A car-parts supplier runs its own laser welding cells for three shifts and pays for its own repairs. It needs a six-axis robot arm with a laser welding head to follow seams on pressed parts and to turn between fixtures placed all round it. Fitters must be able to exchange worn units in the cell and find the axes' zero positions again.

The cell has a level concrete floor and an existing control cabinet with six servo drives on 400 V three-phase. The laser fibre comes from overhead, as does a 44 mm hose with filler wire, argon at 1 bar and air at 5 bar. The welding optics have a 300 mm focal length. Spatter, dust and splashes are normal.

About 400 robots are wanted a year. This is a mid-priced machine: purchase cost matters, but so does the cost of a stopped line.

The maker has machining, gear cutting, sheet-metal, welding, plastics, heat-treatment, electronics and finishing shops. Foundries, forges and drive suppliers are within reach. It can't grind gear teeth.

| Need | Target or limit |
|---|---|
| Payload at tool flange | 60 kg, centred up to 200 mm ahead and 150 mm aside |
| Extra equipment on the arm | 30 kg |
| Reach to wrist centre | 2,033 mm |
| Turn about the base | at least 360° |
| Speed | main axes 90°/s, wrist axes 220°/s |
| Repeatability at the weld | ±0.1 mm |
| Mass with welding head | at most 750 kg |
| Floor space of the base | at most 1,050 × 1,050 mm |
| Protection | IP64 |
| Tool interface | ISO 9409-1-100-6-M8 |
| Exchange of the wrist on site | within one shift |

The designer's answer:

## What 60 kg at two metres asks of each joint

**1. Lengths.** The shoulder stands 350 mm out from the base axis and the link is 850 mm long. The arm is 820 mm long and lies 145 mm above the elbow, so its diagonal is 833 mm. Together: 350 + 850 + 833 = 2,033 mm.

**2. Holding torques.** The payload's centre lies √(370² + 150²) = 399 mm from A5. I estimate the link at 90 kg, the arm at 110 kg and the wrist at 42 kg. With everything stretched out level:

- A2: (60×2.08 + 42×1.68 + 30×1.25 + 110×0.85 + 90×0.43) × 9.81 = 3,580 N m.
- A3, with the arm itself nearly balanced by its tail: (60×1.23 + 42×0.83 + 30×0.4) × 9.81 = 1,180 N m.
- A4 and A5: 60×9.81×0.399 = 235 N m, or about 250 N m with the hand.
- A6: 60×9.81×0.15 = 88 N m.

| Axis | Needed, N m | Drive rated, N m | Reducer rated, N m | Speed, °/s |
|---|---|---|---|---|
| A1 | no gravity load | 1,700 | 4,410 | 128 |
| A2 | 3,580 | 3,900 | 4,410 | 102 |
| A3 | 1,180 | 1,560 | 1,568 | 128 |
| A4 | 250 | 290 | 412 | 260 |
| A5 | 250 | 280 | 412 | 245 |
| A6 | 88 | 165 | 245 | 322 |

A1 has to accelerate about 60×2.43² + 42×2.03² + 30×1.6² + 110×1.2² + 90×0.78² = 820 kg m². Its 4,500 N m peak gives 5.5 rad/s², so it reaches 90°/s in 0.3 s.

**3. No counterbalancer.** A spring or gas cylinder would relieve A2, but it is one more unit to maintain. A 370 mm cycloidal reducer at 171:1 carries the load without one. The 280 mm size that serves A3 is rated at only 1,568 N m, less than half the load. The A2 brake holds 43 × 171 = 7,350 N m, twice the load.

**4. Bolted joints that hold by friction.** Sixteen M12 screws hold the A2 carrier to the column. At 200 MPa under its washer, each clamps 62 kN. With friction of 0.12 on a 134 mm radius they hold 15.9 kN m, twice the 7.8 kN m peak. Hardened washers keep the heads from sinking into the aluminium.

## Keeping weight off the far end

**5. Wrist motors at the arm's tail.** Motors on the wrist would need no long shafts. But three of 5.4 kg, moved 1.2 m forward, would add 16.2×1.2×9.81 = 190 N m to A3, half its margin. At the tail they help to balance the arm instead.

**6. Cast aluminium links.** Column, link and arm are hollow A356 sand castings with nominal walls of 16, 20 and 12 mm. A steel weldment of the column's weight would have walls of about 5.5 mm, with thick pads welded in for every seat. Pressure dies this large wouldn't pay at 400 a year. A2's peak torque of 7,800 N m, on a section modulus of about 980 cm³, bends the link's shank with 8 MPa, so stiffness rather than strength governs.

**7. Iron below.** Mass in the base costs no torque, so the frame is ductile iron. Three feet at 120° take six M20 anchors. Both electrical boxes hang on a bracket that stands on the rear foot, inside the floor space that the feet already need.

## A full circle without a torn cable

**8. A cable loop round the pedestal.** The A1 motor and its input gear lie on the base axis, so the cables can't pass there. Twelve motor and resolver cables roll in a loop between pedestal and drum, in a 38 mm conduit that they fill by about half.

**9. A stop that travels.** The stop dog covers 27° each way and the nose that meets it covers 5°. A fixed nose would leave 360 − 2×(27 + 5) = 296°. Here the nose belongs to a slider that moves 38° each way, which gives A1 ±185°.

**10. A crush tube at each end.** The drive's peak torque pushes with 4,500 / 0.191 = 24 kN. The 25 × 15 × 2 steel tube has 128 mm² at its screw hole and yields at 128 × 235 = 30 kN. It stands a slow push, folds in a fast overrun and is then renewed.

## Turning three shafts through one wrist

**11. Concentric shafts.** Three 100 mm motors can't share one axis. The middle one drives the inner shaft directly. The outer two stand 160 and 120 mm aside and drive the two tubes round it by 1:1 toothed belts. These distances suit belts of 512 and 432 mm on 24-tooth pulleys.

**12. Gears without ground teeth.** Mitre pairs and module 2 spur gears bring the A5 and A6 drives round to the hand. Their teeth are cut in tempered 42CrMo4, hardened by induction and superfinished. Each gear is thinned to allow for hardening growth, and this costs backlash. Peelable shims set the mitre meshes.

**13. A wrist that comes off whole.** Twelve M6 screws hold it to the arm. They lean outward by 25°, so that a straight driver passes the wrist. Splines release the three shafts, and a dowel restores the angle.

**14. Mechanical zero marks.** Every axis has a sprung pin that a plug-in probe pushes into a notch, so a fitter can find zero again after an exchange.

## Keeping spatter off the cover glass

**15. Air across, argon down.** Twelve 1 mm jets blow across the 44 mm bore and out through a window. Below it, a cone keeps this air away from the argon. A beam 44 mm wide at the lens measures 44 × 58 / 300 = 8.5 mm where the cone's 9 mm bore begins. That leaves 0.25 mm all round, but M5 screws in 5.5 mm holes let cross-jet and gas block each shift by as much. Both need registers that centre them on the beam; the model has none yet.

## Making it at 400 a year

- **Castings:** frame, column, link, arm, wrist body, gear cheek with its cover, hand and boxes are sand-cast. They need draft, machining stock on their seats, and solid wedges or ribs that feed heavy bosses. Fits are milled after casting.
- **Turned and gear-cut parts:** shafts, gears, pulleys and the tool flange. The wrist's input shafts are case-hardened for their seals and needle bearings.
- **Milled parts:** motor plates, cable clamps, and the plates and blocks of the welding head.
- **Sheet parts:** drum, lids, brackets and shields are laser-cut, then rolled or bent where needed.
- **Bought parts:** motors with brakes and resolvers, reducers, bearings, seals, belts, optics, wire feeder and valves.

**Cables.** From the drum they rise through the column's disc. Those of A1 and A2 end at the column; the others cross the shoulder, run inside the link, loop over the elbow and pass through the arm. A2 draws 27 A at its peak, through 40 A contacts at the box and 30 A contacts at the motor.

## Building and repairing it

1. Screw the A1 reducer and stop dog to the base. Lower on the column with its slider and crush tubes, then fit the motor.
2. Add the A2 reducer, motor and link, then the A3 reducer, arm and motor.
3. Build, shim and fill the wrist on the bench, then screw it to the arm.
4. Slide in the A4 tube, loop its belt over the pulley, then fit its motor and tension the belt. Slide in the A5 tube with its belt and screw on the motor plate, which holds the tube's bearing. Then fit and tension the A5 motor, and last the A6 motor with its shaft.
5. Fit buffers, gauges, boxes, cables and drum. Fill the main reducers with oil and zero the axes.
6. On site, set A5's limits in the controller to 100° each way, then mount the welding head and hose.

To exchange the wrist, a fitter takes off the welding head, two bands and twelve screws and draws it forward off the splines. A1's oil is changed with motor and drum in place.

## Against the brief

- **Payload and arm load:** the drives' torques are met on the estimated masses, but on A2 not yet for certain: 3,580 of 3,900 N m leaves only 8%. Link, arm and wrist must be weighed and the sum done again. The tilting load on the reducers' main bearings is to be tested.
- **Reach:** met, 2,033 mm.
- **Turn about the base:** met by the arm, 370°. Whether the cell's overhead hose and fibre follow the whole turn is to be tested.
- **Speed:** met. The slowest main axis makes 102°/s and the slowest wrist axis 245°/s.
- **Repeatability:** missed when the wrist's load reverses. In gears and splines alone, A6 loses (2×0.18/38 + 2×0.22/27 + 0.08/4.5 + 0.05/6) / 57 × 352 = 0.3 mm at the focus, and A5 (3×0.18/38 + 0.22/27 + 0.10/11 + 0.05/6) / 81 × 441 = 0.2 mm. With the load always one way, it is to be tested. Before release, the gears and splines of A5 and A6 must be sprung against each other, so that no play opens when the load reverses. The preload, and the friction and wear that it adds, have to be worked out, and the wrist must still slide off and onto its splines.
- **Mass:** not yet certain. The estimate of 680 kg is only 9% under 750 kg, so the first robot has to go on the scales with oil, cables and head.
- **Floor space:** met, about 816 × 933 mm.
- **IP64, three-shift life and wrist exchange time:** to be tested.
- **Exchange of other units:** motors, reducers and belts come off by their screws, but the A2 and A3 brakes leave with their motors. A prop for link and arm has still to be designed.
- **Tool interface:** met, with six M8 threads on a 100 mm circle, a 63 mm recess and an 8 mm dowel hole.
- **Cost:** not costed. Prices for reducers, motors and castings at 400 a year have to be obtained first.

These weak spots stay open:

- Straight, unground teeth will be loud at top speed. The noise must be measured, and the buyer asked what the cell allows.
- With this head, A5 turns only 100° each way, so that it stops before the optics meet the arm or the tool plate meets the wrist. Only the controller keeps this limit, as A5's buffers stand further out. The head needs stops of its own at that angle, which the model lacks.

Two more must change before release:

- The buffers on A2, A3 and A5 suit slow contact only. Full-speed overruns there rely on the controller. These axes need stops that absorb such an overrun with 60 kg aboard; their stroke has to be worked out and tested, and may cost some travel.
- The crush tube's folding at full speed is still to be tested. At 30 kN its 56 mm stroke absorbs 1.7 kJ, but the stretched-out arm brings ½ × 820 × 2.23² = 2.0 kJ. If the motor still pushes with 24 kN, only 6 kN is left to brake the arm, so the tube must be stronger as well as longer, and the stop dog, its dowel and the column must bear the greater force, all to be worked out with the motor's inertia.

None of these changes is in the model yet: it still has unsprung gears and splines on A5 and A6, buffers for slow contact only, and the present crush tubes, stop dog, dowel and column.

design.py (build123d, millimetres) builds the pieces and their assembly, and ends with product, the parts list, where each made piece names the folder of its shop programs. Its other words: bodies: what moves as one, the first standing still; joins: how the copies of a body hold; joints: a tree, each at 0 in the pose drawn; stops: copies that meet at the end of a range; couples: gears, screws, belts and cables; followers: pushed along until they touch; springs: their two ends; cables: drawn only; order: each copy with the way it comes from, and how far; show: about six seconds of the product at work; stands: false if it is held, hung or bolted down; mounted: what a wall, door or bench holds; yearly: how many are made in a year; spec: the ratings, loads, sizes and flows of such a product; drives: what moves each axis; tools: tool points with their payload; harnesses: wires and cables with their ends, holds and runs, cut to length; tolerances: datums, sizes and fits that matter, by piece. Part 1 of 6:

FILE: design.py
"""Six-axis laser welding robot: 60 kg payload, 2033 mm reach, in-line wrist.

Each link is drawn in its own frame: x forward along the link, y to the robot's left (the motors' side), z up.
"""
import math
from bisect import bisect
from collections import defaultdict, namedtuple
from functools import cache
from itertools import accumulate

from build123d import *


# ---------------------------------------------------------------- Axes and pose
SHOULDER_OUT, SHOULDER_UP = 350, 815
LINK_LENGTH = 850
ARM_OFFSET, ARM_LENGTH = 145, 820
HAND_LENGTH = 170
POSE = {"A1": 0, "A2": -133, "A3": 146, "A4": 0, "A5": -13, "A6": 0}
LIMITS = {"A1": (-185, 185), "A2": (-135, 35), "A3": (-120, 158), "A4": (-350, 350), "A5": (-119, 119), "A6": (-350, 350)}

BASE = Rot(0, 0, -90)
COLUMN = BASE * Rot(0, 0, POSE["A1"])
LINK = COLUMN * Pos(SHOULDER_OUT, 0, SHOULDER_UP) * Rot(0, POSE["A2"], 0)
ARM = LINK * Pos(LINK_LENGTH, 0, 0) * Rot(0, POSE["A3"], 0)
WRIST = ARM * Pos(ARM_LENGTH, 0, ARM_OFFSET) * Rot(POSE["A4"], 0, 0)
HAND = WRIST * Rot(0, POSE["A5"], 0)
TOOL = HAND * Pos(HAND_LENGTH, 0, 0) * Rot(POSE["A6"], 0, 0)

# Turns that point a feature's z along a link's direction
UP, DOWN = Rot(0, 0, 0), Rot(180, 0, 0)
LEFT, RIGHT = Rot(-90, 0, 0), Rot(90, 0, 0)
FRONT, BACK = Plane.YZ.location, Plane.YZ.location * Rot(0, 180, 0)


# ---------------------------------------------------------------- Shapes that many pieces use
def polar(radius, angle):
    return radius * math.cos(math.radians(angle)), radius * math.sin(math.radians(angle))


def ring_of(place, circle, count, start=0.0):
    """Places on a bolt circle."""
    return [place * Pos(*polar(circle / 2, start + k * 360 / count)) for k in range(count)]


def spots(place, points):
    return [place * Pos(*point) for point in points]


def corners(x, y):
    return [(x, y), (-x, y), (-x, -y), (x, -y)]


def plan(place):
    return place.position.X, place.position.Y


def lifted(places, height):
    return [place * Pos(0, 0, height) for place in places]


def rod(d, z0, z1):
    return Solid.make_cylinder(d / 2, abs(z1 - z0), Plane((0, 0, min(z0, z1))))


def block(x0, x1, y0, y1, z0, z1):
    return Solid.make_box(x1 - x0, y1 - y0, z1 - z0, Plane((x0, y0, z0)))


def turned(profile):
    """A half section of (diameter, z) points, revolved about z."""
    return Solid.revolve(Face(Wire.make_polygon([(d / 2, 0, z) for d, z in profile])), 360, Axis.Z)


def tube(outside, inside, z0, z1):
    return turned([(inside, z0), (outside, z0), (outside, z1), (inside, z1)])


def outline(points):
    """A face inside (x, y) or (x, y, corner radius) points."""
    ends = []
    for before, point, after in zip([points[-1], *points], points, [*points[1:], points[0]]):
        corner, radius = Vector(*point[:2]), point[2] if len(point) > 2 else 0
        a, b = ((Vector(*other[:2]) - corner).normalized() for other in (before, after))
        half = math.radians(a.get_angle(b)) / 2
        reach, rise = radius / math.tan(half), radius / math.sin(half) - radius
        ends.append([corner + a * reach, corner + (a + b).normalized() * rise, corner + b * reach] if radius else [corner])
    edges = []
    for this, following in zip(ends, [*ends[1:], ends[0]]):
        if len(this) == 3:
            edges.append(Edge.make_three_point_arc(*this))
        if (following[0] - this[-1]).length > 1e-6:
            edges.append(Edge.make_line(this[-1], following[0]))
    return Face(Wire(edges))


def oblong(x0, x1, y0, y1, radius):
    return [(x1, y1, radius), (x0, y1, radius), (x0, y0, radius), (x1, y0, radius)]


def sector(r0, r1, half):
    """A part of a ring, so many degrees each way from +x."""
    inner, outer = ([polar(r, way * half) for way in (-1, 0, 1)] for r in (r0, r1))
    return Face(Wire([Edge.make_three_point_arc(*outer), Edge.make_line(outer[2], inner[2]), Edge.make_three_point_arc(*inner[::-1]), Edge.make_line(inner[0], outer[0])]))


def inset(points, by):
    """An anticlockwise outline, moved inward."""
    moved = []
    for before, point, after in zip([points[-1], *points], points, [*points[1:], points[0]]):
        corner = Vector(*point[:2])
        a, b = (corner - Vector(*before[:2])).normalized(), (Vector(*after[:2]) - corner).normalized()
        corner += Vector(-a.Y - b.Y, a.X + b.X) * (by / (1 + a.dot(b)))
        moved.append((corner.X, corner.Y, max(point[2] - math.copysign(1, a.cross(b).Z) * by, 1) if len(point) > 2 and point[2] else 0))
    return moved


def slab(points, z0, z1):
    return Solid.extrude(Pos(0, 0, z0) * outline(points), (0, 0, z1 - z0))


def drafted(points, z0, z1, draft=2.0, edge=0):
    """A cast pad: the outline at z0, narrowing to z1, where its edge is rounded."""
    with BuildPart() as pad:
        extrude(Pos(0, 0, z0) * outline(points) if z1 > z0 else -(Pos(0, 0, z0) * outline(points)), abs(z1 - z0), taper=draft)
        if edge:
            fillet(pad.faces().sort_by(Axis.Z)[-(z1 > z0)].edges(), edge)
    return pad.solid()


def spun(points):
    """A half section of (radius, z, corner radius) points, revolved about z."""
    return Solid.revolve(Plane.XZ * outline(points), 360, Axis.Z)


def boss(d, z0, z1):
    """A round cast boss that lies in the parting; its ends are roofed along y for draft."""
    roof = [(0, z0 - d / 90), (d, z0 + d / 90), (d, z1 - d / 90), (0, z1 + d / 90), (-d, z1 - d / 90), (-d, z0 + d / 90)]
    return (rod(d, z0 - d, z1 + d) & FRONT * slab(roof, -d, d)).solid()


def folded(flat, thickness, start, angle, radius):
    """A flat blank, bent up along y from x = start."""
    length = bend_length(thickness, angle, radius)
    sheet = Solid.extrude(flat, (0, 0, thickness))
    first = sheet.split(Plane.YZ.offset(start), Keep.BOTTOM)
    second = Pos(-length, 0, 0) * sheet.split(Plane.YZ.offset(start + length), Keep.TOP)
    axis = Axis((start, 0, thickness + radius), (0, -1, 0))
    return first.fuse(Solid.revolve(first.faces().sort_by(Axis.X)[-1], angle, axis), second.rotate(axis, angle))


def bend_length(thickness, angle, radius):
    return math.radians(angle) * (radius + K_FACTOR * thickness)


def section(x, y0, y1, z0, z1, n, slope):
    """The outline across x, parted at z = 0. n: 2 is an ellipse, 6 nearly square. Both halves lean in by slope."""
    y, half, edges = (y0 + y1) / 2, (y1 - y0) / 2, []
    for high in (z1, z0):
        lean = min(slope * abs(high), 0.6 * half)
        turns = [k * math.pi / 400 for k in range(401)]
        rise = [abs(math.sin(t)) ** (2 / n) if 0 < k < 400 else 0 for k, t in enumerate(turns)]
        fine = [Vector(x, y + (half - lean * r) * math.copysign(abs(math.cos(t)) ** (2 / n), math.cos(t)), high * r) for t, r in zip(turns, rise)]
        run = [0, *accumulate((b - a).length for a, b in zip(fine, fine[1:]))]
        marks = [(bisect(run, s := run[-1] * k / 16) - 1, s) for k in range(1, 16)]
        points = [fine[0], *(fine[i] + (fine[i + 1] - fine[i]) * ((s - run[i]) / (run[i + 1] - run[i])) for i, s in marks), fine[-1]]
        ways = [Vector(0, -lean, way * high).normalized() * (run[-1] / 16) for way in (1, -1)]
        edges.append(Edge.make_spline(points, ways, parameters=list(range(17)), scale=False))
    return Wire(edges)


def even(rows):
    """Rows at even steps, on curves that pass through the given ones and never overshoot them."""
    steps = [math.hypot(b[0] - a[0], max(abs(v - u) for u, v in zip(a[1:5], b[1:5]))) for a, b in zip(rows, rows[1:])]
    rates = [[(v - u) / h for u, v in zip(a, b)] for a, b, h in zip(rows, rows[1:], steps)]
    slopes = [rates[0], *([2 * p * q / (p + q) if p * q > 0 else 0 for p, q in zip(a, b)] for a, b in zip(rates, rates[1:])), rates[-1]]
    out, count = [], min(max(round(sum(steps) / 30), 12), 48)
    for i in range(count):
        s, k = i * sum(steps) / (count - 1), 0
        while k < len(steps) - 1 and s > steps[k]:
            s, k = s - steps[k], k + 1
        t, h = s / steps[k], steps[k]
        out.append([(1 + 2 * t) * (1 - t) ** 2 * a + t * (1 - t) ** 2 * h * p + t * t * (3 - 2 * t) * b + t * t * (t - 1) * h * q
                    for a, b, p, q in zip(rows[k], rows[k + 1], slopes[k], slopes[k + 1])])
    return out


def hub_end(x, radius, way, at_axis, at_tip, n):
    """Rows that close a body round an axis along y, from the tip to the axis; y0 and y1 are given at both."""
    rows = []
    for f in (0.04, 0.12, 0.2, 0.3, 0.4, 0.5, 0.6, 0.7, 0.8, 0.87, 0.93, 0.97, 0.99, 1):
        out = math.sqrt(1 - f * f)
        y0, y1 = (a + (b - a) * out for a, b in zip(at_axis, at_tip))
        half = (y1 - y0) / 2 * (1 - out ** n) ** (1 / n)
        rows.append((x + way * radius * out, (y0 + y1) / 2 - half, (y0 + y1) / 2 + half, -radius * f, radius * f, 2.6 + (n - 2.6) * f))
    return rows


def body(rows, draft=1.5):
    """A smooth solid along x through rows of (x, y0, y1, z0, z1, n), drafted along z."""
    rows = even(rows)
    near = [(rows[max(k - 1, 0)], rows[min(k + 1, len(rows) - 1)]) for k in range(len(rows))]
    steep = [min(math.hypot(1, max(abs(b[1] - a[1]), abs(b[2] - a[2])) / (b[0] - a[0])), 4) for a, b in near]
    return Solid.make_loft([section(*row, math.tan(math.radians(draft)) * s) for row, s in zip(rows, steep)])


# ---------------------------------------------------------------- Machined features
# Screws: the places of their seats (z points out), and the thickness that they clamp
Screws = namedtuple("Screws", "places size length grip kind washer", defaults=["Cap", None])
# Drill: a hole from its mouth; kind is plain, flat (a spot face), tap or ream; fine is the pitch of a fine thread
Drill = namedtuple("Drill", "place d depth kind fine", defaults=["plain", 0])
# Seat: a stepped bore from the height top, as (diameter, floor) pairs; an O-ring enters the diameter sealed over a ramp
Seat = namedtuple("Seat", "place top steps sealed", defaults=[0])
# Facing: a rectangle milled flat, from the height top down to z = 0; a window has the cutter's radius in its corners
Facing = namedtuple("Facing", "place top x0 x1 y0 y1 corner", defaults=[0])

PITCH = {3: 0.5, 4: 0.7, 5: 0.8, 6: 1, 8: 1.25, 10: 1.5, 12: 1.75, 16: 2}
CLEARANCE = {3: 3.4, 4: 4.5, 5: 5.5, 6: 6.6, 8: 9, 10: 11, 12: 13.5, 16: 17.5}
SPOT_FACE = {3: 7, 4: 8, 5: 10, 6: 11, 8: 15, 10: 18, 12: 20, 16: 32}
CAP_HEAD = {3: (5.5, 2.5), 4: (7, 3), 5: (8.5, 4), 6: (10, 5), 8: (13, 6), 10: (16, 8), 12: (18, 10)}  # ISO 4762: head, key
BUTTON_HEAD = {3: (5.7, 2), 6: (10.5, 4)}  # ISO 7380
HEX_HEAD = {6: (10, 4), 16: (24, 10)}  # ISO 4017: across flats, height
WASHERS = {"Washer M12": ("ISO7089 M12", 13, 24, 2.5), "Washer M10": ("ISO7089 M10", 10.5, 20, 2),  # name, bore, outside, thickness
           "Washer M8": ("ISO7089 M8", 8.4, 16, 1.6), "Washer M6": ("ISO7089 M6", 6.4, 12, 1.6),
           "Wide washer M6": ("wide washer 6.4 x 30 x 3", 6.4, 30, 3), "Wide washer M5": ("wide washer 5.3 x 15 x 1.2", 5.3, 15, 1.2)}
K_FACTOR = 0.43
LEAD_IN = 0.5
RAMP_LONG, RAMP_ANGLE = 3, 20
PILOT_PLAY = 0.06
PRESS, SHRINK = 0.03, 0.05  # interference of a steel hub, and of an aluminium one
K6, M7 = 0.01, 0.01  # interference of a bearing on its shaft and in its seat
HOLES, SEATS = defaultdict(list), defaultdict(list)


def clear(screws, sunk=0):
    """Clearance holes, with spot faces or counterbores that begin so far above the heads' seats."""
    face = WASHERS[screws.washer][2] + 1 if screws.washer else SPOT_FACE[screws.size]
    found = [Drill(place, face, sunk, "flat") for place in lifted(screws.places, sunk) if sunk]
    return found + [Drill(place, CLEARANCE[screws.size], screws.grip + 0.5) for place in screws.places]


def tapped(screws, depth=None):
    depth = depth or math.ceil(screws.length - screws.grip + 2 * PITCH[screws.size])
    return [Drill(place, screws.size, depth, "tap") for place in lifted(screws.places, -screws.grip)]


def stud_holes(places, size, depth, face, fine=0, sunk=12):
    """Tapped holes in spot faces."""
    return [Drill(place, face, sunk, "flat") for place in lifted(places, sunk)] + [Drill(place, size, depth, "tap", fine) for place in places]


def pitch_of(drill):
    return drill.fine or PITCH[drill.d]


def seen_from(place, drills):
    return [drill._replace(place=place.inverse() * drill.place) for drill in drills]


def first_drill(drill):
    """Diameter and full depth of the drill that makes this hole, before any tap or reamer."""
    if drill.kind == "tap":
        return round(drill.d - pitch_of(drill) + 0.01, 1), drill.depth + 2 * pitch_of(drill)
    return (round(drill.d) - 0.25, drill.depth + 0.5) if drill.kind == "ream" else (drill.d, drill.depth)


def holes(drills):
    solids = []
    for drill in drills:
        d, depth = first_drill(drill)
        step = [(drill.d, -drill.depth), (d, -drill.depth)] if d < drill.d else []
        point = 0 if drill.kind == "flat" else 0.3 * d
        solids.append(drill.place * turned([(0, 1), (drill.d, 1), *step, (d, -depth), (0, -depth - point)]))
    return solids


def seats(features):
    solids = []
    for feature in features:
        if isinstance(feature, Facing):
            solids.append(feature.place * slab(oblong(*feature[2:]), 0, feature.top))
            continue
        profile, top = [(0, feature.top)], feature.top
        for k, (d, floor) in enumerate(feature.steps):
            wide, long = (RAMP_LONG * math.tan(math.radians(RAMP_ANGLE)), RAMP_LONG) if d == feature.sealed else (LEAD_IN, LEAD_IN)
            profile += [(d + 2 * wide, top), (d, top - long), (d, floor)] if k else [(d, top), (d, floor)]
            top = floor
        solids.append(feature.place * turned([*profile, (0, top)]))
    return solids


def stepped(start, steps, inward):
    """The (diameter, z) points of (diameter, end) steps; corners that stand out are chamfered."""
    points, c = [], LEAD_IN * inward
    for k, (d, end) in enumerate(steps):
        before, after = (steps[j][0] if 0 <= j < len(steps) else d - 9 * inward for j in (k - 1, k + 1))
        points += [(d - 2 * c, start), (d, start + LEAD_IN)] if (d - before) * inward > 4 else [(d, start)]
        points += [(d, end - LEAD_IN), (d - 2 * c, end)] if (d - after) * inward > 4 else [(d, end)]
        start = end
    return points


# Round: a turned piece's outside and bore, each as (diameter, z) points with z rising
Round = namedtuple("Round", "outside bore")


def round_piece(start, outside, bore=()):
    return Round(stepped(start, outside, 1), stepped(start, bore, -1))


def revolved(piece):
    return turned([*piece.outside, *(piece.bore[::-1] or [(0, piece.outside[-1][1]), (0, piece.outside[0][1])])])


def plain(d, bore, z0, z1):
    return Round([(d, z0), (d, z1)], [(bore, z0), (bore, z1)] if bore else [])


# Parallel keys to DIN 6885 by shaft size: width, height, depth in the shaft, length; the tubes take the low form
KEYS = {15: (5, 5, 3, 12), 19: (6, 6, 3.5, 20), 25: (6, 4, 2.5, 12), 32: (10, 8, 5, 45), 35: (6, 4, 2.5, 20), **dict.fromkeys((17, 30, 40), (5, 3, 1.9, 16))}


def key_name(shaft):
    return f"Key {min(size for size in KEYS if KEYS[size] == KEYS[shaft])}"


def key_place(shaft, z):
    """Where a key lies, on the +x side of a shaft along z."""
    return Pos(shaft / 2 - KEYS[shaft][2], 0, z) * Rot(0, 90, 0)


def key_shape(shaft):
    width, height, _, length = KEYS[shaft]
    return slab(oblong(-length / 2, length / 2, -width / 2, width / 2, width / 2), 0, height)


def keyway_top(shaft):
    return shaft / 2 + KEYS[shaft][1] - KEYS[shaft][2] + 0.3


def hub_keyway(shaft, z0, z1):
    return block(0, keyway_top(shaft), -KEYS[shaft][0] / 2, KEYS[shaft][0] / 2, z0, z1)


# ---------------------------------------------------------------- Bought units
# Servo motors: the flange face is z = 0, the shaft points to +z, the sockets stand on +y and open to -x
Motor = namedtuple("Motor", "size length cap spigot circle screw flange shaft reach grams")
MOTORS = {
    "Shoulder motor": Motor(192, 255, 58, 180, 215, 12, 14, 32, 58, 27000),
    "Main motor": Motor(192, 228, 58, 180, 215, 12, 14, 32, 58, 21000),
    "Wrist motor": Motor(100, 190, 42, 80, 100, 6, 10, 19, 40, 5400),
}
SOCKET_HIGH, SOCKET_MOUTH = 26, 26
PLUGS = {"Power plug": (27, 66), "Resolver plug": (21, 54)}  # M23 and M17 circular plugs: diameter, length

# Cycloidal reducers: the carrier's face is z = 0; the case's flange lies from flange_from to flange_to
Reducer = namedtuple("Reducer", "carrier case flange length flange_from flange_to case_circle case_count bore grams")
LARGE = Reducer(300, 328, 370, 145, 102, 128, 352, 16, 30, 66000)
MIDDLE = Reducer(204, 240, 280, 112, 78, 102, 260, 16, 30, 26400)
SMALL = Reducer(116, 132, 159, 52, 14, 28, 146, 12, 45, 5200)
SMALLEST = Reducer(96, 113, 140, 52, 14, 28, 127, 8, 45, 3800)
REDUCERS = {"A1": LARGE, "A2": LARGE, "A3": MIDDLE, "A4": SMALL, "A5": SMALL, "A6": SMALLEST}
RATIOS = {"A1": 129, "A2": 171, "A3": 145, "A4": 81, "A5": 81, "A6": 57}
INPUT_SLEEVE, INPUT_STEM, INPUT_DEPTH = 50, 28, 62
CASE_DOWEL_D, CASE_DOWEL_IN, CASE_DOWEL_OUT = 12, 24, 16
DOWEL_DEEP, DOWEL_SLOT_LONG, DOWEL_SLOT_WIDE = CASE_DOWEL_OUT + 1, CASE_DOWEL_D + 2, CASE_DOWEL_D + 0.04

# Main joints: z runs from the motor's face to the reducer; CARRIER_AT is the carrier's face
SHOULDER, ELBOW = Pos(SHOULDER_OUT, 0, SHOULDER_UP), Pos(LINK_LENGTH, 0, 0)
MOTOR_FACE = {"A1": Pos(0, 0, 590) * DOWN * Rot(0, 0, 90), "A2": SHOULDER * Pos(0, 15, 0) * RIGHT, "A3": Pos(0, 80, 0) * RIGHT * Rot(0, 0, 70)}
CARRIER_AT = {"A1": 40, "A2": 40, "A3": 155}
ARM_AXIS = Pos(0, 0, ARM_OFFSET) * FRONT
NOSE, NECK_END, A4_CARRIER = 440, 515, 522
A5_CARRIER, A6_CARRIER = 89, 154
REDUCER_PLACE = {**{axis: MOTOR_FACE[axis] * Pos(0, 0, CARRIER_AT[axis]) for axis in MOTOR_FACE},
                 "A4": Pos(A4_CARRIER, 0, ARM_OFFSET) * BACK * Rot(0, 0, 90), "A5": Pos(0, A5_CARRIER, 0) * RIGHT * Rot(0, 0, 90),
                 "A6": Pos(A6_CARRIER, 0, 0) * BACK * Rot(0, 0, 90)}


def carrier_screws(axis, place):
    """The screw circles on a reducer's carrier: circle, count, first angle, size, length, grip.
    Class 10.9; on washers of 300 HV they press the castings with 200 MPa, and friction holds 1.8 times the peak torque or more."""
    circles = {"A1": [(268, 16, 11.25, 12, 60, 40)], "A2": [(268, 16, 11.25, 12, 60, 40)], "A3": [(146, 16, 11.25, 12, 50, 30)], "A4": [(68, 12, 15, 8, 40, 26)],
               "A5": [(100, 14, 0, 6, 25, 12), (62, 8, 22.5, 6, 25, 12)], "A6": [(82, 12, 15, 6, 20, 9)]}[axis]
    return [Screws(ring_of(place * Pos(0, 0, -grip) * DOWN, circle, count, start), size, length, grip, washer=f"Washer M{size}" if size > 6 else None)
            for circle, count, start, size, length, grip in circles]


def case_screws(axis, place):
    """A2 and A3 are screwed through the link into the case's flange; the others through the flange.
    Class 10.9; on washers of 300 HV they press the link with 200 MPa, and friction holds 2.7 times the peak torque."""
    unit = REDUCERS[axis]
    size, length, grip = {"A1": (12, 50, 26), "A2": (12, 60, 34), "A3": (10, 50, 27), "A4": (6, 25, 14), "A5": (6, 25, 14), "A6": (6, 25, 14)}[axis]
    seat, washer = (Pos(0, 0, unit.flange_to + grip), f"Washer M{size}") if axis in ("A2", "A3") else (Pos(0, 0, unit.flange_from) * DOWN, None)
    return Screws(ring_of(place * seat, unit.case_circle, unit.case_count, 180 / unit.case_count), size, length, grip, washer=washer)


def case_dowels(axis, place):
    """Hardened dowels stand out of a main reducer's flange along z: on A1 two for the stop dog, in line along x;
    on A2 and A3 one, with x along the radius, which clocks the link on the case's spigot"""
    unit = REDUCERS[axis]
    radius, step = unit.case_circle / 2, 360 / unit.case_count
    if axis == "A1":
        return [place * Pos(*polar(radius, 90 + way * step), unit.flange_from) * DOWN for way in (-1, 1)]
    return [place * Rot(0, 0, 90 - step) * Pos(radius, 0, unit.flange_to)]


def dowel_slot(mouth):
    """It lies along x, in line with the piece's other fit, and holds its dowel only across that line"""
    x, y = DOWEL_SLOT_LONG / 2, DOWEL_SLOT_WIDE / 2
    return mouth * slab(oblong(-x, x, -y, y, y), -DOWEL_DEEP, 1)


def motor_screws(motor, place):
    return Screws(ring_of(place * Pos(0, 0, -motor.flange) * DOWN, motor.circle, 4, 45), motor.screw, {12: 35, 6: 20}[motor.screw], motor.flange)


def socket_mouths(motor):
    """The power and resolver sockets; z points out of the mouth."""
    return {plug: Pos(-SOCKET_MOUTH, motor.size / 2 + SOCKET_HIGH - drop, z) * Rot(0, -90, 0)
            for plug, drop, z in (("Power plug", 0, 1.5 * motor.cap - motor.length), ("Resolver plug", 10, 22 - motor.length))}


def make_motor_stator(motor):
    half, rear = motor.size / 2, motor.cap - motor.length
    flute = motor.circle / 2 / math.sqrt(2) - motor.screw - 1.5
    corner = motor.circle / math.sqrt(2) + 1.5 * motor.screw - half
    side = [(half - 3, 4 - flute, 4), (half - 3, flute - 4, 4), (flute, flute, motor.screw)]
    cap = [(0.86 * half, -0.38 * half, 5), (0.86 * half, 0.38 * half, 5), (0.58 * half, 0.58 * half, half / 3)]
    quarters = lambda points: [(*plan(Rot(0, 0, 90 * k) * Pos(x, y)), r) for k in range(4) for x, y, r in points]
    tie_screw = make_screw("Cap", 2 * motor.screw // 3, 10)
    with BuildPart() as stator:
        add(slab(quarters([(half, -corner, 2), (half, corner, 2)]), -motor.flange, 0))
        add(slab(quarters(side), rear, -motor.flange))
        add(drafted(quarters(cap), rear, -motor.length, 1.5, 2))
        add([rod(motor.spigot - PILOT_PLAY, 0, 4), rod(0.2 * motor.size, -motor.length - 6, rear)])
        add(LEFT * drafted(oblong(-0.4 * half, 0.4 * half, 0.4 * motor.length, -rear - 2, 6), half - 4, half + 2, 8, 1.5))
        with Locations([(x, y, rear) for x, y in corners(flute, flute)]):  # the tie screws on their ribs
            add(rod(1.3 * motor.screw, 0, -rear - motor.flange))
            add(rod(1.2 * motor.screw, -motor.cap, 0), mode=Mode.SUBTRACT)
            add(DOWN * tie_screw)
        with Locations([(x, y, -motor.length) for x, y in corners(0.7 * half, 0.3 * half) + corners(0.3 * half, 0.7 * half)]):
            Cylinder(motor.screw / 4, 6, mode=Mode.SUBTRACT)
        for plug, mouth in socket_mouths(motor).items():
            d = PLUGS[plug][0]
            add([mouth * rod(d - 1, -SOCKET_MOUTH - d / 2, 0), mouth * Pos(0, 0, -SOCKET_MOUTH) * RIGHT * rod(d - 3, 0, SOCKET_HIGH + 6)])
            add(mouth * rod(d - 7, -10, 0), mode=Mode.SUBTRACT)
        add([rod(0.56 * motor.size + 1.5, 8 - motor.length, -22), rod(motor.shaft + 3.1, -22, 4), rod(0.6 * motor.spigot, -1, 4)], mode=Mode.SUBTRACT)
        add(tube(0.6 * motor.size, motor.shaft + 0.1, rear - 12, rear))
        add([place * rod(CLEARANCE[motor.screw], -motor.flange, 0) for place in motor_screws(motor, UP).places], mode=Mode.SUBTRACT)
    return stator.part


def make_motor_rotor(motor):
    rear = motor.cap - motor.length
    with BuildPart() as rotor:
        add(revolved(round_piece(12 - motor.length, [(motor.shaft, rear + 36), (0.56 * motor.size, -22.1), (motor.shaft + 3, 0), (motor.shaft, motor.reach)])))
        add(key_place(motor.shaft, motor_key(motor)) * key_shape(motor.shaft), mode=Mode.SUBTRACT)
        add(rod(motor.screw, motor.reach - 2 * motor.screw - 2, motor.reach), mode=Mode.SUBTRACT)
    return rotor.part


def motor_key(motor):
    return motor.reach - KEYS[motor.shaft][3] / 2 - 4


def make_motor_ring(motor, z0, z1):
    """The brake or the resolver, measured from the end cap's joint"""
    with BuildPart() as ring:
        with BuildSketch(Plane.XY.offset(motor.cap - motor.length + z0)):
            Circle(0.28 * motor.size + 0.75)
            Circle(motor.shaft / 2 + 0.5, mode=Mode.SUBTRACT)
        extrude(amount=z1 - z0)
    return ring.part


def make_plug(d, length):
    with BuildPart() as plug:
        add(revolved(round_piece(-10, [(d - 7, 0), (d, 0.35 * length), (d - 3, 0.8 * length), (d - 1, length)])))
    return plug.part


def o_rings(axis):
    """Bore, cord and height of the O-rings on a reducer's carrier face and on a main reducer's case spigot.
    The heads of the A4 carrier's screws lie in oil, so their holes come out between two rings"""
    unit = REDUCERS[axis]
    if axis in MOTOR_FACE:
        return [(100, 3, 0.9), (unit.case - 5, 3, unit.flange_to + 5)]
    return [(bore, 2, 0.5) for bore in ((48, 90) if axis == "A4" else (48,))]


def main_bearing(unit, z):
    return tube(unit.carrier + 10, unit.carrier - 9.8, z, z + unit.length / 6)


def main_bearing_heights(unit):
    return [unit.length * 0.24, unit.length * 0.74] if unit.length > 100 else []


def make_reducer_case(axis):
    unit = REDUCERS[axis]
    screws = case_screws(axis, UP)
    with BuildPart() as case:
        add(revolved(round_piece(10 if unit.length > 100 else 7, [(unit.case - 1, unit.flange_from), (unit.flange, unit.flange_to), (unit.case - PILOT_PLAY, unit.length)],
                                 [(unit.carrier + 0.1, unit.length - 4), (unit.bore + 0.06, unit.length)])))
        if axis in MOTOR_FACE:
            add([main_bearing(unit, z) for z in main_bearing_heights(unit)], mode=Mode.SUBTRACT)
            add(tube(unit.case + 2, unit.case - 4.8, unit.flange_to + 3, unit.flange_to + 7), mode=Mode.SUBTRACT)
        else:
            add(tube(unit.case - 2, unit.carrier - 3.9, 26, 34))
        with BuildSketch(Plane.XY.offset(unit.flange_from)):
            with PolarLocations(unit.case_circle / 2, unit.case_count, 180 / unit.case_count):
                Circle((screws.size if axis in ("A2", "A3") else CLEARANCE[screws.size]) / 2)
            if axis in MOTOR_FACE:
                with Locations([plan(dowel) for dowel in case_dowels(axis, UP)]):
                    Circle(CASE_DOWEL_D / 2)
        extrude(amount=unit.flange_to - unit.flange_from, mode=Mode.SUBTRACT)
    return case.part


def make_reducer_carrier(axis):
    unit = REDUCERS[axis]
    with BuildPart() as carrier:
        add(revolved(round_piece(0, [(unit.carrier - PILOT_PLAY, unit.length - 4.1)], [(unit.bore + 0.1, unit.length - 4.1)])))
        if axis in MOTOR_FACE:
            add([rod(INPUT_SLEEVE + 3, 0, 34), tube(107, 99, 0, 2.4)], mode=Mode.SUBTRACT)
            add([tube(unit.case, unit.carrier - 9.9, z - 0.05, z + unit.length / 6 + 0.05) for z in main_bearing_heights(unit)], mode=Mode.SUBTRACT)
        else:
            add([tube(unit.case, unit.carrier - 4, 25.95, 34.05), rod(unit.bore + 6.1, 25.95, 40.05)], mode=Mode.SUBTRACT)
            add([tube(bore + 5, bore - 0.4, 0, 1.5) for bore, _, _ in o_rings(axis)], mode=Mode.SUBTRACT)
        add([drill.place * rod(drill.d, -drill.depth, 0) for screws in carrier_screws(axis, UP) for drill in tapped(screws)], mode=Mode.SUBTRACT)
    return carrier.part


def make_main_bearing(unit):
    with BuildPart() as bearing:
        add(main_bearing(unit, 0))
    return bearing.part


def input_screw(axis):
    """The axial screw that holds an input gear on its motor's shaft."""
    grip = CARRIER_AT[axis] + INPUT_DEPTH - MOTORS["Main motor"].reach
    return Screws([MOTOR_FACE[axis] * Pos(0, 0, CARRIER_AT[axis] + INPUT_DEPTH)], 12, 5 * round(grip / 5) + 20, grip)


def make_input_gear(axis):
    motor, face = MOTORS["Main motor"], CARRIER_AT[axis]
    end = face + REDUCERS[axis].length - 2
    with BuildPart() as gear:
        add(revolved(round_piece(6, [(INPUT_SLEEVE, face + 32), (INPUT_STEM, end)], [(motor.shaft + 0.02, motor.reach), (13, face + INPUT_DEPTH), (20, end)])))
        add(hub_keyway(motor.shaft, 0, motor.reach), mode=Mode.SUBTRACT)
    return gear.part


def make_reducer_input(axis, shaft):
    """A4 is keyed and pressed on the bench; A5 and A6 take their shafts on splines, which pass torque only."""
    unit, splined = REDUCERS[axis], axis != "A4"
    with BuildPart() as crank:
        add(revolved(round_piece(4, [(unit.bore, 26), (unit.bore + 6, 40), (unit.bore, unit.length)], [(shaft - 2 * splined, unit.length)])))
        if splined:
            extrude(spline_section(shaft, inside=True), unit.length, mode=Mode.SUBTRACT)
        else:
            add(hub_keyway(shaft, 0, unit.length), mode=Mode.SUBTRACT)
    return crank.part


BEARINGS = {"6002": (15, 32, 9), "6005": (25, 47, 12), "6802": (15, 24, 5), "6805": (25, 37, 7), "6812": (60, 78, 10), "6901": (12, 24, 6), "6906": (30, 47, 9), "6908": (40, 62, 12)}
SEALS = {"Input seal": (INPUT_SLEEVE, 68, 8), "Neck seal": (40, 52, 7), "Tube seal": (25, 37, 7), "Hand seal": (65, 85, 8)}  # DIN 3760
LIP_RINGS = {"Shaft seal": (12, 16, 3), "Hollow shaft seal": (25, 32, 4)}  # between the concentric shafts
LIP_RING_OVER = 0.1
NEEDLE_BORE, NEEDLE_D, NEEDLE_WIDE = 12, 16, 10  # HK 1210
TAIL_NEEDLE_BORE, TAIL_NEEDLE_D, TAIL_NEEDLE_WIDE = 25, 32, 12  # HK 2512
NEEDLE_PLAY, NEEDLE_PRESS = 0.04, 0.02
NEEDLE_BEARING = plain(NEEDLE_D, NEEDLE_BORE + NEEDLE_PLAY, 0, NEEDLE_WIDE)
TAIL_NEEDLE_BEARING = plain(TAIL_NEEDLE_D, TAIL_NEEDLE_BORE + NEEDLE_PLAY, 0, TAIL_NEEDLE_WIDE)


def bearing_seat(number):
    return round(BEARINGS[number][1] - M7, 2)


def make_bearing_ring(number, outer):
    """The balls are drawn as a collar of the outer ring, which runs in the inner ring's groove"""
    bore, outside, width = BEARINGS[number]
    race, play = bore + 0.32 * (outside - bore), 0.05 * outer
    with BuildPart() as ring:
        add(tube(outside, race + 2 * play, 0, width) if outer else tube(race, bore, 0, width))
        chamfer(ring.edges().filter_by(GeomType.CIRCLE).group_by(SortBy.RADIUS)[-outer], 0.3)
        add(tube(race + 1, (race + bore) / 2 + 2 * play, 0.4 * width + play, 0.6 * width - play), mode=Mode.ADD if outer else Mode.SUBTRACT)
    return ring.part


def make_seal(bore, outside, width):
    with BuildPart() as seal:
        add(turned([(bore + 2, 0), (outside, 0), (outside, width), (outside - 3, width), (outside - 3, 2), (bore + 5, 2), (bore + 4, width - 1), (bore, width - 1), (bore, width - 2.5)]))
    return seal.part


def make_lip_ring(bore, outside, width):
    return make_round(Round([(outside + LIP_RING_OVER, 0), (outside + LIP_RING_OVER, width)], [(bore + 2, 0), (bore, width - 1), (bore, width)]))


def make_washer(name):
    _, bore, outside, thick = WASHERS[name]
    return make_round(plain(outside, bore, 0, thick))


def make_o_ring(bore, cord):
    with BuildPart() as ring:
        Torus((bore + cord) / 2, cord / 2)
    return ring.part


def make_key(shaft):
    with BuildPart() as key:
        add(key_shape(shaft))
    return key.part


def make_screw(kind, size, length):
    with BuildPart() as screw:
        add(turned([(0, 0), (size, 0), (size, 0.5 - length), (size - 1, -length), (0, -length)]))
        if kind == "Hex":
            with BuildSketch():
                RegularPolygon(HEX_HEAD[size][0] / 2, 6, major_radius=False)
            extrude(amount=HEX_HEAD[size][1])
        else:
            head, key = (CAP_HEAD if kind == "Cap" else BUTTON_HEAD)[size]
            high = size if kind == "Cap" else 0.55 * size
            crown = [(head, 0.9 * high), (head - 0.2 * size, high)] if kind == "Cap" else [(head, 0.15 * high), (0.85 * head, 0.5 * high), (0.5 * head, high)]
            add(turned([(0, 0), (head, 0), *crown, (0, high)]))
            with BuildSketch(Plane.XY.offset(high)):
                RegularPolygon(key / 2, 6, major_radius=False)
            extrude(amount=-0.55 * high, mode=Mode.SUBTRACT)
    return screw.part


SET_SCREW_SIZE, SET_SCREW_LONG = 4, 10


def set_screw_place(shaft, z):
    """A quarter turn from the key, with its tip on the shaft."""
    return Pos(0, shaft / 2 + SET_SCREW_LONG, z) * LEFT


def make_headless(d, length, key):
    with BuildPart() as screw:
        add(revolved(round_piece(-length, [(d, 0)])))
        with BuildSketch():
            RegularPolygon(key / 2, 6, major_radius=False)
        extrude(amount=-0.4 * length, mode=Mode.SUBTRACT)
    return screw.part


def make_set_screw():
    return make_headless(SET_SCREW_SIZE, SET_SCREW_LONG, 2)


def make_drain_plug():
    return make_headless(16, 12, 8)


def make_neck_plug():
    return make_headless(10, 8, 5)


NUTS = {"Nut M4": (4, 7, 3.2), "Thin nut M8": (8, 13, 4)}  # thread, across flats, height


def make_nut(size, flats, high):
    with BuildPart() as nut:
        with BuildSketch():
            RegularPolygon(flats / 2, 6, major_radius=False)
            Circle(size / 2, mode=Mode.SUBTRACT)
        extrude(amount=high)
    return nut.part


def make_round(piece, drills=()):
    with BuildPart() as part:
        add(revolved(piece))
        if drills:
            add(holes(drills), mode=Mode.SUBTRACT)
    return part.part


BUFFER_D, BUFFER_HIGH = 50, 30
BUFFER = round_piece(-14, [(10, 0), (BUFFER_D, BUFFER_HIGH)])
EARTH_WASHER = Round([(14, 0), (14, 1)], [(6.4, 0), (6.4, 1)])
DRAIN_VALVE = round_piece(-12, [(16, 2), (22, 12), (14, 22), (18, 34)])
BREATHER = round_piece(-10, [(8, 0), (18, 10), (12, 14), (18, 24)], [(4, 24)])
FINE = {10: 1, 16: 1.5}  # pitches of screw plugs (DIN 906, DIN 908) and hose fittings


def make_oil_plug():
    with BuildPart() as plug:
        add(revolved(round_piece(-12, [(16, 0), (24, 4)])))
        with BuildSketch(Plane.XY.offset(4)):
            RegularPolygon(4, 6, major_radius=False)
        extrude(amount=-7, mode=Mode.SUBTRACT)
    return plug.part


def port_hole(place, size, depth):
    return Drill(place, size, depth, "tap", FINE[size])


def plug_holes(places):
    return stud_holes(places, 16, 28, 26, FINE[16])


def buffer_holes(places):
    return [Drill(place, 10, 17, "tap") for place in places]


# ---------------------------------------------------------------- Zero gauges
# The probe plugs into a cartridge and pushes its pin onto the next link; the pin is deepest in the notch at the axis's mastering angle
MASTERING = {"A1": 43, "A2": -120, "A3": 90, "A4": 0, "A5": 0, "A6": 0}
GAUGES = {}  # each cartridge's seat; z points out
GAUGE_STUD, GAUGE_RELIEF, GAUGE_BODY, GAUGE_HIGH, GAUGE_FLOOR = 10, 6.2, 18, 28, 4
GAUGE_REACH, GAUGE_GAP, GAUGE_TRAVEL, NOTCH_D, NOTCH_DEEP = 34, 1.5, 3.3, 6, 2
GAUGE = round_piece(-GAUGE_STUD, [(8, -2.5), (GAUGE_RELIEF, 0), (GAUGE_BODY, 12), (14, GAUGE_HIGH)])
PIN_D, PIN_TIP, CLIP_GROOVE, CLIP_THICK = 3, GAUGE_GAP - GAUGE_REACH, 2.3, 0.6  # DIN 6799
SPRING_D, SPRING_WIRE, SPRING_FITTED, SPRING_FREE = 5.5, 0.5, 12, 16
PIN_CLIPS = (-GAUGE_STUD - CLIP_THICK, GAUGE_FLOOR + SPRING_FITTED)
PIN_GROOVES = [(PIN_CLIPS[0], PIN_CLIPS[0] + CLIP_THICK + 0.1), (PIN_CLIPS[1] - 0.1, PIN_CLIPS[1] + CLIP_THICK)]
GAUGE_PIN = Round([(0.6, PIN_TIP), (PIN_D, PIN_TIP + 1.2), *[at for z0, z1 in PIN_GROOVES for at in ((PIN_D, z0), (CLIP_GROOVE, z0), (CLIP_GROOVE, z1), (PIN_D, z1))],
                   (PIN_D, 19.5), (PIN_D - 1, 20)], [])
HOLES["Gauge cartridge"] = [Drill(Pos(0, 0, GAUGE_HIGH), 8, GAUGE_HIGH - GAUGE_FLOOR, "flat"), Drill(Pos(0, 0, GAUGE_FLOOR), PIN_D + 0.03, GAUGE_FLOOR + GAUGE_STUD + 1, "ream")]


def make_gauge_cartridge():
    return make_round(GAUGE, HOLES["Gauge cartridge"])


def make_gauge_pin():
    return make_round(GAUGE_PIN)


def make_gauge_spring():
    return make_round(plain(SPRING_D, SPRING_D - 2 * SPRING_WIRE, 0, SPRING_FITTED))


def make_pin_clip():
    with BuildPart() as clip:
        with BuildSketch():
            Circle(3)
            Circle(CLIP_GROOVE / 2, mode=Mode.SUBTRACT)
            Rectangle(4, 1.94, align=(Align.MIN, Align.CENTER), mode=Mode.SUBTRACT)
        extrude(amount=CLIP_THICK)
    return clip.part


def gauge_holes(axis):
    return [*stud_holes([GAUGES[axis]], 8, 13, GAUGE_BODY + 2), Drill(GAUGES[axis], 6.8, GAUGE_REACH)]


def gauge_notch(axis, turn):
    """turn: from the gauge's link to the notch's, at the mastering angle."""
    return Drill(turn * GAUGES[axis] * Pos(0, 0, -GAUGE_REACH), NOTCH_D, NOTCH_DEEP - 0.3 * NOTCH_D)


# ---------------------------------------------------------------- Cable clamps
CLAMP_BORES = {"Large": 50.5, "Small": 26}
CLAMP_WIDE, CLAMP_LONG, CLAMP_CAP, CLAMP_SADDLE, CLAMP_PLATE, CLAMP_PITCH = 74, 30, 30, 66, 2, 62


def clamp_screws(place, below=CLAMP_SADDLE, length=110):
    """place: the clamp's foot, with the conduit along x."""
    grip = below + CLAMP_CAP + CLAMP_PLATE
    return Screws(spots(place, [(0, way * CLAMP_PITCH / 2, grip) for way in (1, -1)]), 6, length, grip)


def clamp_holes(high):
    return [Drill(Pos(0, way * CLAMP_PITCH / 2, high), CLEARANCE[6], high + 0.5) for way in (1, -1)]


def clamp_section(bore, high):
    with BuildSketch(Plane.YZ) as section:
        add(outline([(-CLAMP_WIDE / 2, 0), (CLAMP_WIDE / 2, 0), (CLAMP_WIDE / 2, high, 1.5), (-CLAMP_WIDE / 2, high, 1.5)]))
        Circle(bore / 2, mode=Mode.SUBTRACT)
    return section.sketch.face()


def make_clamp_half(bore, high):
    with BuildPart() as half:
        extrude(clamp_section(bore, high), CLAMP_LONG / 2, both=True)
        add(holes(clamp_holes(high)), mode=Mode.SUBTRACT)
    return half.part


CLIPS = {"Large clip": 39, "Small clip": 24}  # DIN 3016 lined clips
CLIP_SCREW = 14


def clip_centre(clip):
    """The clip's screw stands on the origin, and the cable runs along x."""
    return Pos(0, CLIPS[clip] / 2 + CLIP_SCREW, CLIPS[clip] / 2 + 2)


def make_clip(clip):
    _, y, z = clip_centre(clip).position
    with BuildPart() as part:
        with BuildSketch(Plane.YZ):
            add(outline([(-8, 0), (y, 0), (y, 2), (-8, 2)]))
            with Locations((y, z)):
                Circle(CLIPS[clip] / 2 + 1.8)
                Circle(CLIPS[clip] / 2, mode=Mode.SUBTRACT)
        extrude(amount=8, both=True)
        Hole(3.3)
    return part.part


def clip_screws(places):
    return Screws(lifted(places, 2), 6, 12, 2)


GROMMETS = {"Lead grommet": (20, 36), "Conduit grommet": (39, 56), "Slanted grommet": (39, 64), "Disc grommet": (82, 88)}  # bore, hole
GROMMET_SLANT = Pos(0, 0, -3.5) * Rot(0, -30, 0)
# The boxes' grommets seal each cable in a hole of its own, and their conductive rubber bonds its bared screen to the box
BOX_PORT_D, PORT_CIRCLE = 64, 40
AXIS_MOTORS = {"A1": "Main motor", "A2": "Shoulder motor", "A3": "Main motor", "A4": "Wrist motor", "A5": "Wrist motor", "A6": "Wrist motor"}
POWER_LEADS = {"Shoulder motor": (13.5, 4, 12.5), "Main motor": (8.5, 2.5, 10.8), "Wrist motor": (3, 0.75, 8.1)}  # amps, mm2 of a phase, diameter
RESOLVER_LEAD, EARTH_LEAD = 5.4, 4.2
LEAD_PORTS = dict(zip(AXIS_MOTORS, sorted(ring_of(UP, PORT_CIRCLE, 6, 15), key=lambda place: -place.position.Y)))
EARTH_PORTS = {"Base frame": Pos(0, 5), "Link": Pos(0, -5)}
PORT_GROMMETS = {"Signal grommet": [(place, RESOLVER_LEAD) for place in LEAD_PORTS.values()],
                 "Power grommet": [(place, POWER_LEADS[AXIS_MOTORS[axis]][2]) for axis, place in LEAD_PORTS.items()] + [(place, EARTH_LEAD) for place in EARTH_PORTS.values()]}


def pierced_grommet(hole, bores):
    with BuildPart() as grommet:
        add(revolved(round_piece(-10, [(hole + 0.6, 0), (hole + 5, 3)])))
        add([place * rod(d, -30, 30) for place, d in bores], mode=Mode.SUBTRACT)
    return grommet.part


def make_grommet(bore, hole, slant=UP):
    return pierced_grommet(hole, [(slant, bore)])


def make_port_grommet(name):
    return pierced_grommet(BOX_PORT_D, PORT_GROMMETS[name])


def grommet_holes(name, places, depth):
    hole = GROMMETS[name][1]
    return [Drill(place, hole + 6, 10, "flat") for place in lifted(places, 10)] + [Drill(place, hole, depth, "flat") for place in places]


# ---------------------------------------------------------------- Base
FOOT_HIGH, FOOT_REACH, FOOT_WIDE = 38, 500, 170
FOOT_ANGLES, ANCHOR_HOLE, ANCHOR_FACE = (60, 180, 300), 22, 42
ANCHORS = [Rot(0, 0, angle) * Pos(FOOT_REACH - 40, y, FOOT_HIGH) for angle in FOOT_ANGLES for y in (-48, 48)]  # M20
PAD_HIGH = 4  # each foot stands on two milled pads
FOOT_PADS = [(Rot(0, 0, angle) * Pos(r, 0) * DOWN, d) for angle in FOOT_ANGLES for r, d in ((235, 84), (424, 148))]

DRAINS = [Drill(Pos(*polar(225, angle + way * 40), FOOT_HIGH), 8, FOOT_HIGH) for angle in FOOT_ANGLES for way in (1, -1)]  # of the cable trough
BASE_TOP = (REDUCER_PLACE["A1"] * Pos(0, 0, LARGE.flange_to)).position.Z
DRUM_R, DRUM_SHEET, DRUM_FROM, DRUM_TO, DRUM_SPAN = 279, 2, 41, 479, 160
DRUM_ANGLES, DRUM_ROWS, DRUM_GAP = (4, 80, 156), (48, 452), 0.1
HOOP_SHEET, HOOP_HIGH, HOOP_SPAN = 6, 30, 168
DISC_R, DISC_UNDER = 328, 485
LOOP_R, RIM_HIGH = 236, 56  # the cable loop runs between the pedestal and the drum
BASE_CLAMP = Rot(0, 0, 118) * Pos(LOOP_R + 1, 0, RIM_HIGH + 2) * Rot(0, 0, -90)
BASE_CLAMP_SCREWS = clamp_screws(BASE_CLAMP, CLAMP_CAP, 70)


def drum_screws(z, angles, length):
    return Screws([Rot(0, 0, side * angle) * Pos(DRUM_R + DRUM_SHEET, 0, z) * FRONT for side in (1, -1) for angle in angles], 6, length, DRUM_SHEET, "Button")


DRUM_SCREWS, HOOP_SCREWS = drum_screws(DRUM_ROWS[0], DRUM_ANGLES, 10), drum_screws(DRUM_ROWS[1], DRUM_ANGLES[:2], 8)
# The bracket's foot lies on the rear foot; its upright stands behind the drum's opening and carries both boxes
BRACKET_SHEET, BRACKET_BEND, BRACKET_FOOT, BRACKET_FACE, BRACKET_TOP = 6, 10, 70, -292, 475
BRACKET = Pos(BRACKET_FACE - BRACKET_BEND - BRACKET_FOOT, 0, FOOT_HIGH)
BRACKET_SCREWS = Screws(spots(BRACKET, [(x, y, BRACKET_SHEET) for x in (14, 44) for y in (-55, 55)]), 8, 20, BRACKET_SHEET)
# A horn of the pedestal reaches under the cable loop and through the bracket. Its top is milled with the reducer's seat and has the A1 notch
HORN_R, HORN_FROM, HORN_TOP, HORN_WIDE = 316, 255, 479, 38
HORN_SIDE = [(185, HORN_FROM), (HORN_R, 308, 8), (HORN_R - 4, HORN_TOP + 3), (284, HORN_TOP + 3), (280, 345, 24), (190, 345), (190, 390), (134, 390), (134, 310, 12)]
HORN = Rot(0, 0, 180)
GAUGE_R = 299
GAUGES["A1"] = Pos(*polar(GAUGE_R, 180 - MASTERING["A1"]), HORN_TOP + GAUGE_REACH)
BOX_WIDE, BOX_HIGH, BOX_DEEP, BOX_WALL, BOX_DRAFT, LID_SHEET = 224, 204, 124, 6, 1.5, 3
BOX_Y, BOX_Z, BOX_PORT = 124, 192, 62
BOXES = {"Resolver box": Pos(BRACKET_FACE, BOX_Y, BOX_Z) * BACK, "Connector box": Pos(BRACKET_FACE, -BOX_Y, BOX_Z) * BACK * Rot(0, 0, 180)}
BOX_SCREWS = Screws(spots(Pos(0, 0, BOX_WALL), corners(68, 82)), 6, 12, BOX_WALL)
LID_SCREWS = Screws(spots(Pos(0, 0, BOX_DEEP + LID_SHEET), corners(BOX_WIDE / 2 - 11, BOX_HIGH / 2 - 11)), 5, 12, LID_SHEET)
BOARD_WIDE, BOARD_HIGH, BOARD_THICK = 104, 176, 1.6
BOARD = Pos(-35, 0, BOX_WALL + 8)
BOARD_HOLES = corners(BOARD_WIDE / 2 - 5, BOARD_HIGH / 2 - 18) + [(BOARD_WIDE / 2 - 5, 0), (5 - BOARD_WIDE / 2, 0)]
BOARD_SCREWS = Screws(spots(BOARD * Pos(0, 0, BOARD_THICK), BOARD_HOLES), 3, 8, BOARD_THICK)
DATA_SOCKET = Pos(-70, BOX_HIGH / 2, BOX_DEEP) * Rot(-BOX_DRAFT, 0, 0) * Pos(0, 0, -50) * LEFT
MOTOR_SOCKET = Pos(-BOX_WIDE / 2, 0, BOX_DEEP) * Rot(0, -BOX_DRAFT, 0) * Pos(0, 0, -50) * Rot(0, -90, 0)
DATA_SOCKET_SCREWS = Screws(spots(DATA_SOCKET * Pos(0, 0, 3), corners(14, 14)), 3, 8, 3)
MOTOR_SOCKET_SCREWS = Screws(spots(MOTOR_SOCKET * Pos(0, 0, 5), corners(16, 65)), 5, 12, 5)
BOX_EARTH, BASE_EARTH = Pos(25, 68, BOX_WALL + 8), Pos(-215, -100, FOOT_HIGH)
EARTH_BAR, BAR_WIDE, BAR_HIGH, BAR_WAYS = Pos(-45, 0, BOX_WALL + 8), 12, 10, [Pos(0, 54 - 12 * k) for k in range(10)]
EARTH_BAR_SCREWS = Screws(spots(EARTH_BAR, [(0, y, BAR_HIGH) for y in (-68, 68)]), 5, 16, BAR_HIGH)
# A1 drains from its sump's floor through the horn, to a valve outside the drum; a clear hose on it, held upright, shows the level
SUMP_FLOOR, DRAIN_R, DRAIN_Z, OIL_WAY = BASE_TOP - 25, 151, 326, 14
DRAIN_PORT = HORN * Pos(HORN_R, 0, DRAIN_Z) * FRONT
DRAIN_WAY = [Drill(HORN * Pos(DRAIN_R, 0, SUMP_FLOOR), 10, SUMP_FLOOR - DRAIN_Z), port_hole(DRAIN_PORT, 16, 16), Drill(DRAIN_PORT, OIL_WAY, HORN_R - DRAIN_R + 2)]


def earth_screws(place):
    """The ring terminal lies between a contact washer and the head."""
    return Screws(lifted([place], 2), 6, 12, 2, "Button")


SEATS["Base frame"] = [*[Seat(place, 4, [(d + 6, 0)]) for place, d in FOOT_PADS], Seat(UP, BASE_TOP + 4, [(400, BASE_TOP), (LARGE.case, BASE_TOP - 20)], LARGE.case),
                       Seat(HORN * Pos(GAUGE_R, 0), HORN_TOP + 4, [(50, HORN_TOP)])]
HOLES["Base frame"] = [
    *tapped(case_screws("A1", REDUCER_PLACE["A1"])), *tapped(DRUM_SCREWS), *tapped(BRACKET_SCREWS), *tapped(BASE_CLAMP_SCREWS), *DRAINS,
    *[drill for place in ANCHORS for drill in (Drill(place, ANCHOR_FACE, 2, "flat"), Drill(place, ANCHOR_HOLE, FOOT_HIGH + 1))],
    *[Drill(Rot(0, 0, angle) * Pos(FOOT_REACH - 100, 0, FOOT_HIGH), 20, FOOT_HIGH + 1, "ream") for angle in FOOT_ANGLES[::2]],  # locating pins
    gauge_notch("A1", Rot(0, 0, MASTERING["A1"])), *DRAIN_WAY, *tapped(earth_screws(BASE_EARTH))]


@cache
def base_casting():
    top = BASE_TOP + 3
    with BuildPart() as base:
        add(spun([(182, PAD_HIGH), (DRUM_R + 1, PAD_HIGH), (DRUM_R + 0.3, FOOT_HIGH + 2), (DRUM_R, FOOT_HIGH + 2), (DRUM_R - 0.5, RIM_HIGH, 2), (DRUM_R - 15, RIM_HIGH, 2), (DRUM_R - 17, FOOT_HIGH, 4),
                  (199, FOOT_HIGH, 6), (192, top), (161, top), (160, SUMP_FLOOR, 4), (0, SUMP_FLOOR), (0, top - 42), (140, top - 42, 20), (176, top - 66, 20)]))
        for angle in FOOT_ANGLES:
            foot = [(230, -FOOT_WIDE * 0.7), (FOOT_REACH, -FOOT_WIDE / 2, 30), (FOOT_REACH, FOOT_WIDE / 2, 30), (230, FOOT_WIDE * 0.7)]
            add(Rot(0, 0, angle) * drafted(foot, PAD_HIGH, FOOT_HIGH, 3, 4))
        add([place * turned([(0, -PAD_HIGH), (d, -PAD_HIGH), (d - 2, 3), (0, 3)]) for place, d in FOOT_PADS])
        add(BASE_CLAMP * drafted(oblong(-19, 19, -46, 39, 4), -32, 0, 2))
        add(HORN * (RIGHT * slab(HORN_SIDE, -HORN_WIDE, HORN_WIDE) & drafted(oblong(100, 350, -HORN_WIDE / 2, HORN_WIDE / 2, 0), HORN_FROM, HORN_TOP + 3, 1.2)))
    return base.part


def machined(casting, name):
    """A casting with its seats milled and its holes drilled."""
    with BuildPart() as part:
        add(casting)
        add(seats(SEATS[name]), mode=Mode.SUBTRACT, clean=False)
        add(holes(HOLES[name]), mode=Mode.SUBTRACT, clean=False)
    return part.part


def make_base_frame():
    return machined(base_casting(), "Base frame")


def rolled(radius, sheet, z0, z1, span):
    return Solid.revolve(Plane.XZ * outline(oblong(radius, radius + sheet, z0, z1, 0)), span, Axis.Z)


def drum_layout(side):
    """Where a half of the drum begins, its span, and its holes as angle, height and diameter."""
    screws = [(side * angle, z, 7) for z, count in zip(DRUM_ROWS, (3, 2)) for angle in DRUM_ANGLES[:count]]
    return min(side * DRUM_SPAN, 0) + DRUM_GAP, DRUM_SPAN - 2 * DRUM_GAP, screws


def make_drum_half(side):
    first, span, screws = drum_layout(side)
    with BuildPart() as drum:
        add(rolled(DRUM_R, DRUM_SHEET, DRUM_FROM, DRUM_TO, span).rotate(Axis.Z, first))
        add([Rot(0, 0, angle) * Pos(DRUM_R, 0, z) * FRONT * rod(d, -1, 4) for angle, z, d in screws], mode=Mode.SUBTRACT)
    return drum.part


def make_left_drum_half():
    return make_drum_half(1)


def make_right_drum_half():
    return make_drum_half(-1)


HOLES["Drum hoop"] = tapped(HOOP_SCREWS, HOOP_SHEET + 3)


def make_drum_hoop():
    with BuildPart() as hoop:
        add(rolled(DRUM_R - HOOP_SHEET, HOOP_SHEET, DRUM_ROWS[1] - HOOP_HIGH / 2, DRUM_ROWS[1] + HOOP_HIGH / 2, HOOP_SPAN).rotate(Axis.Z, -HOOP_SPAN / 2))
        add(holes(HOLES["Drum hoop"]), mode=Mode.SUBTRACT)
    return hoop.part
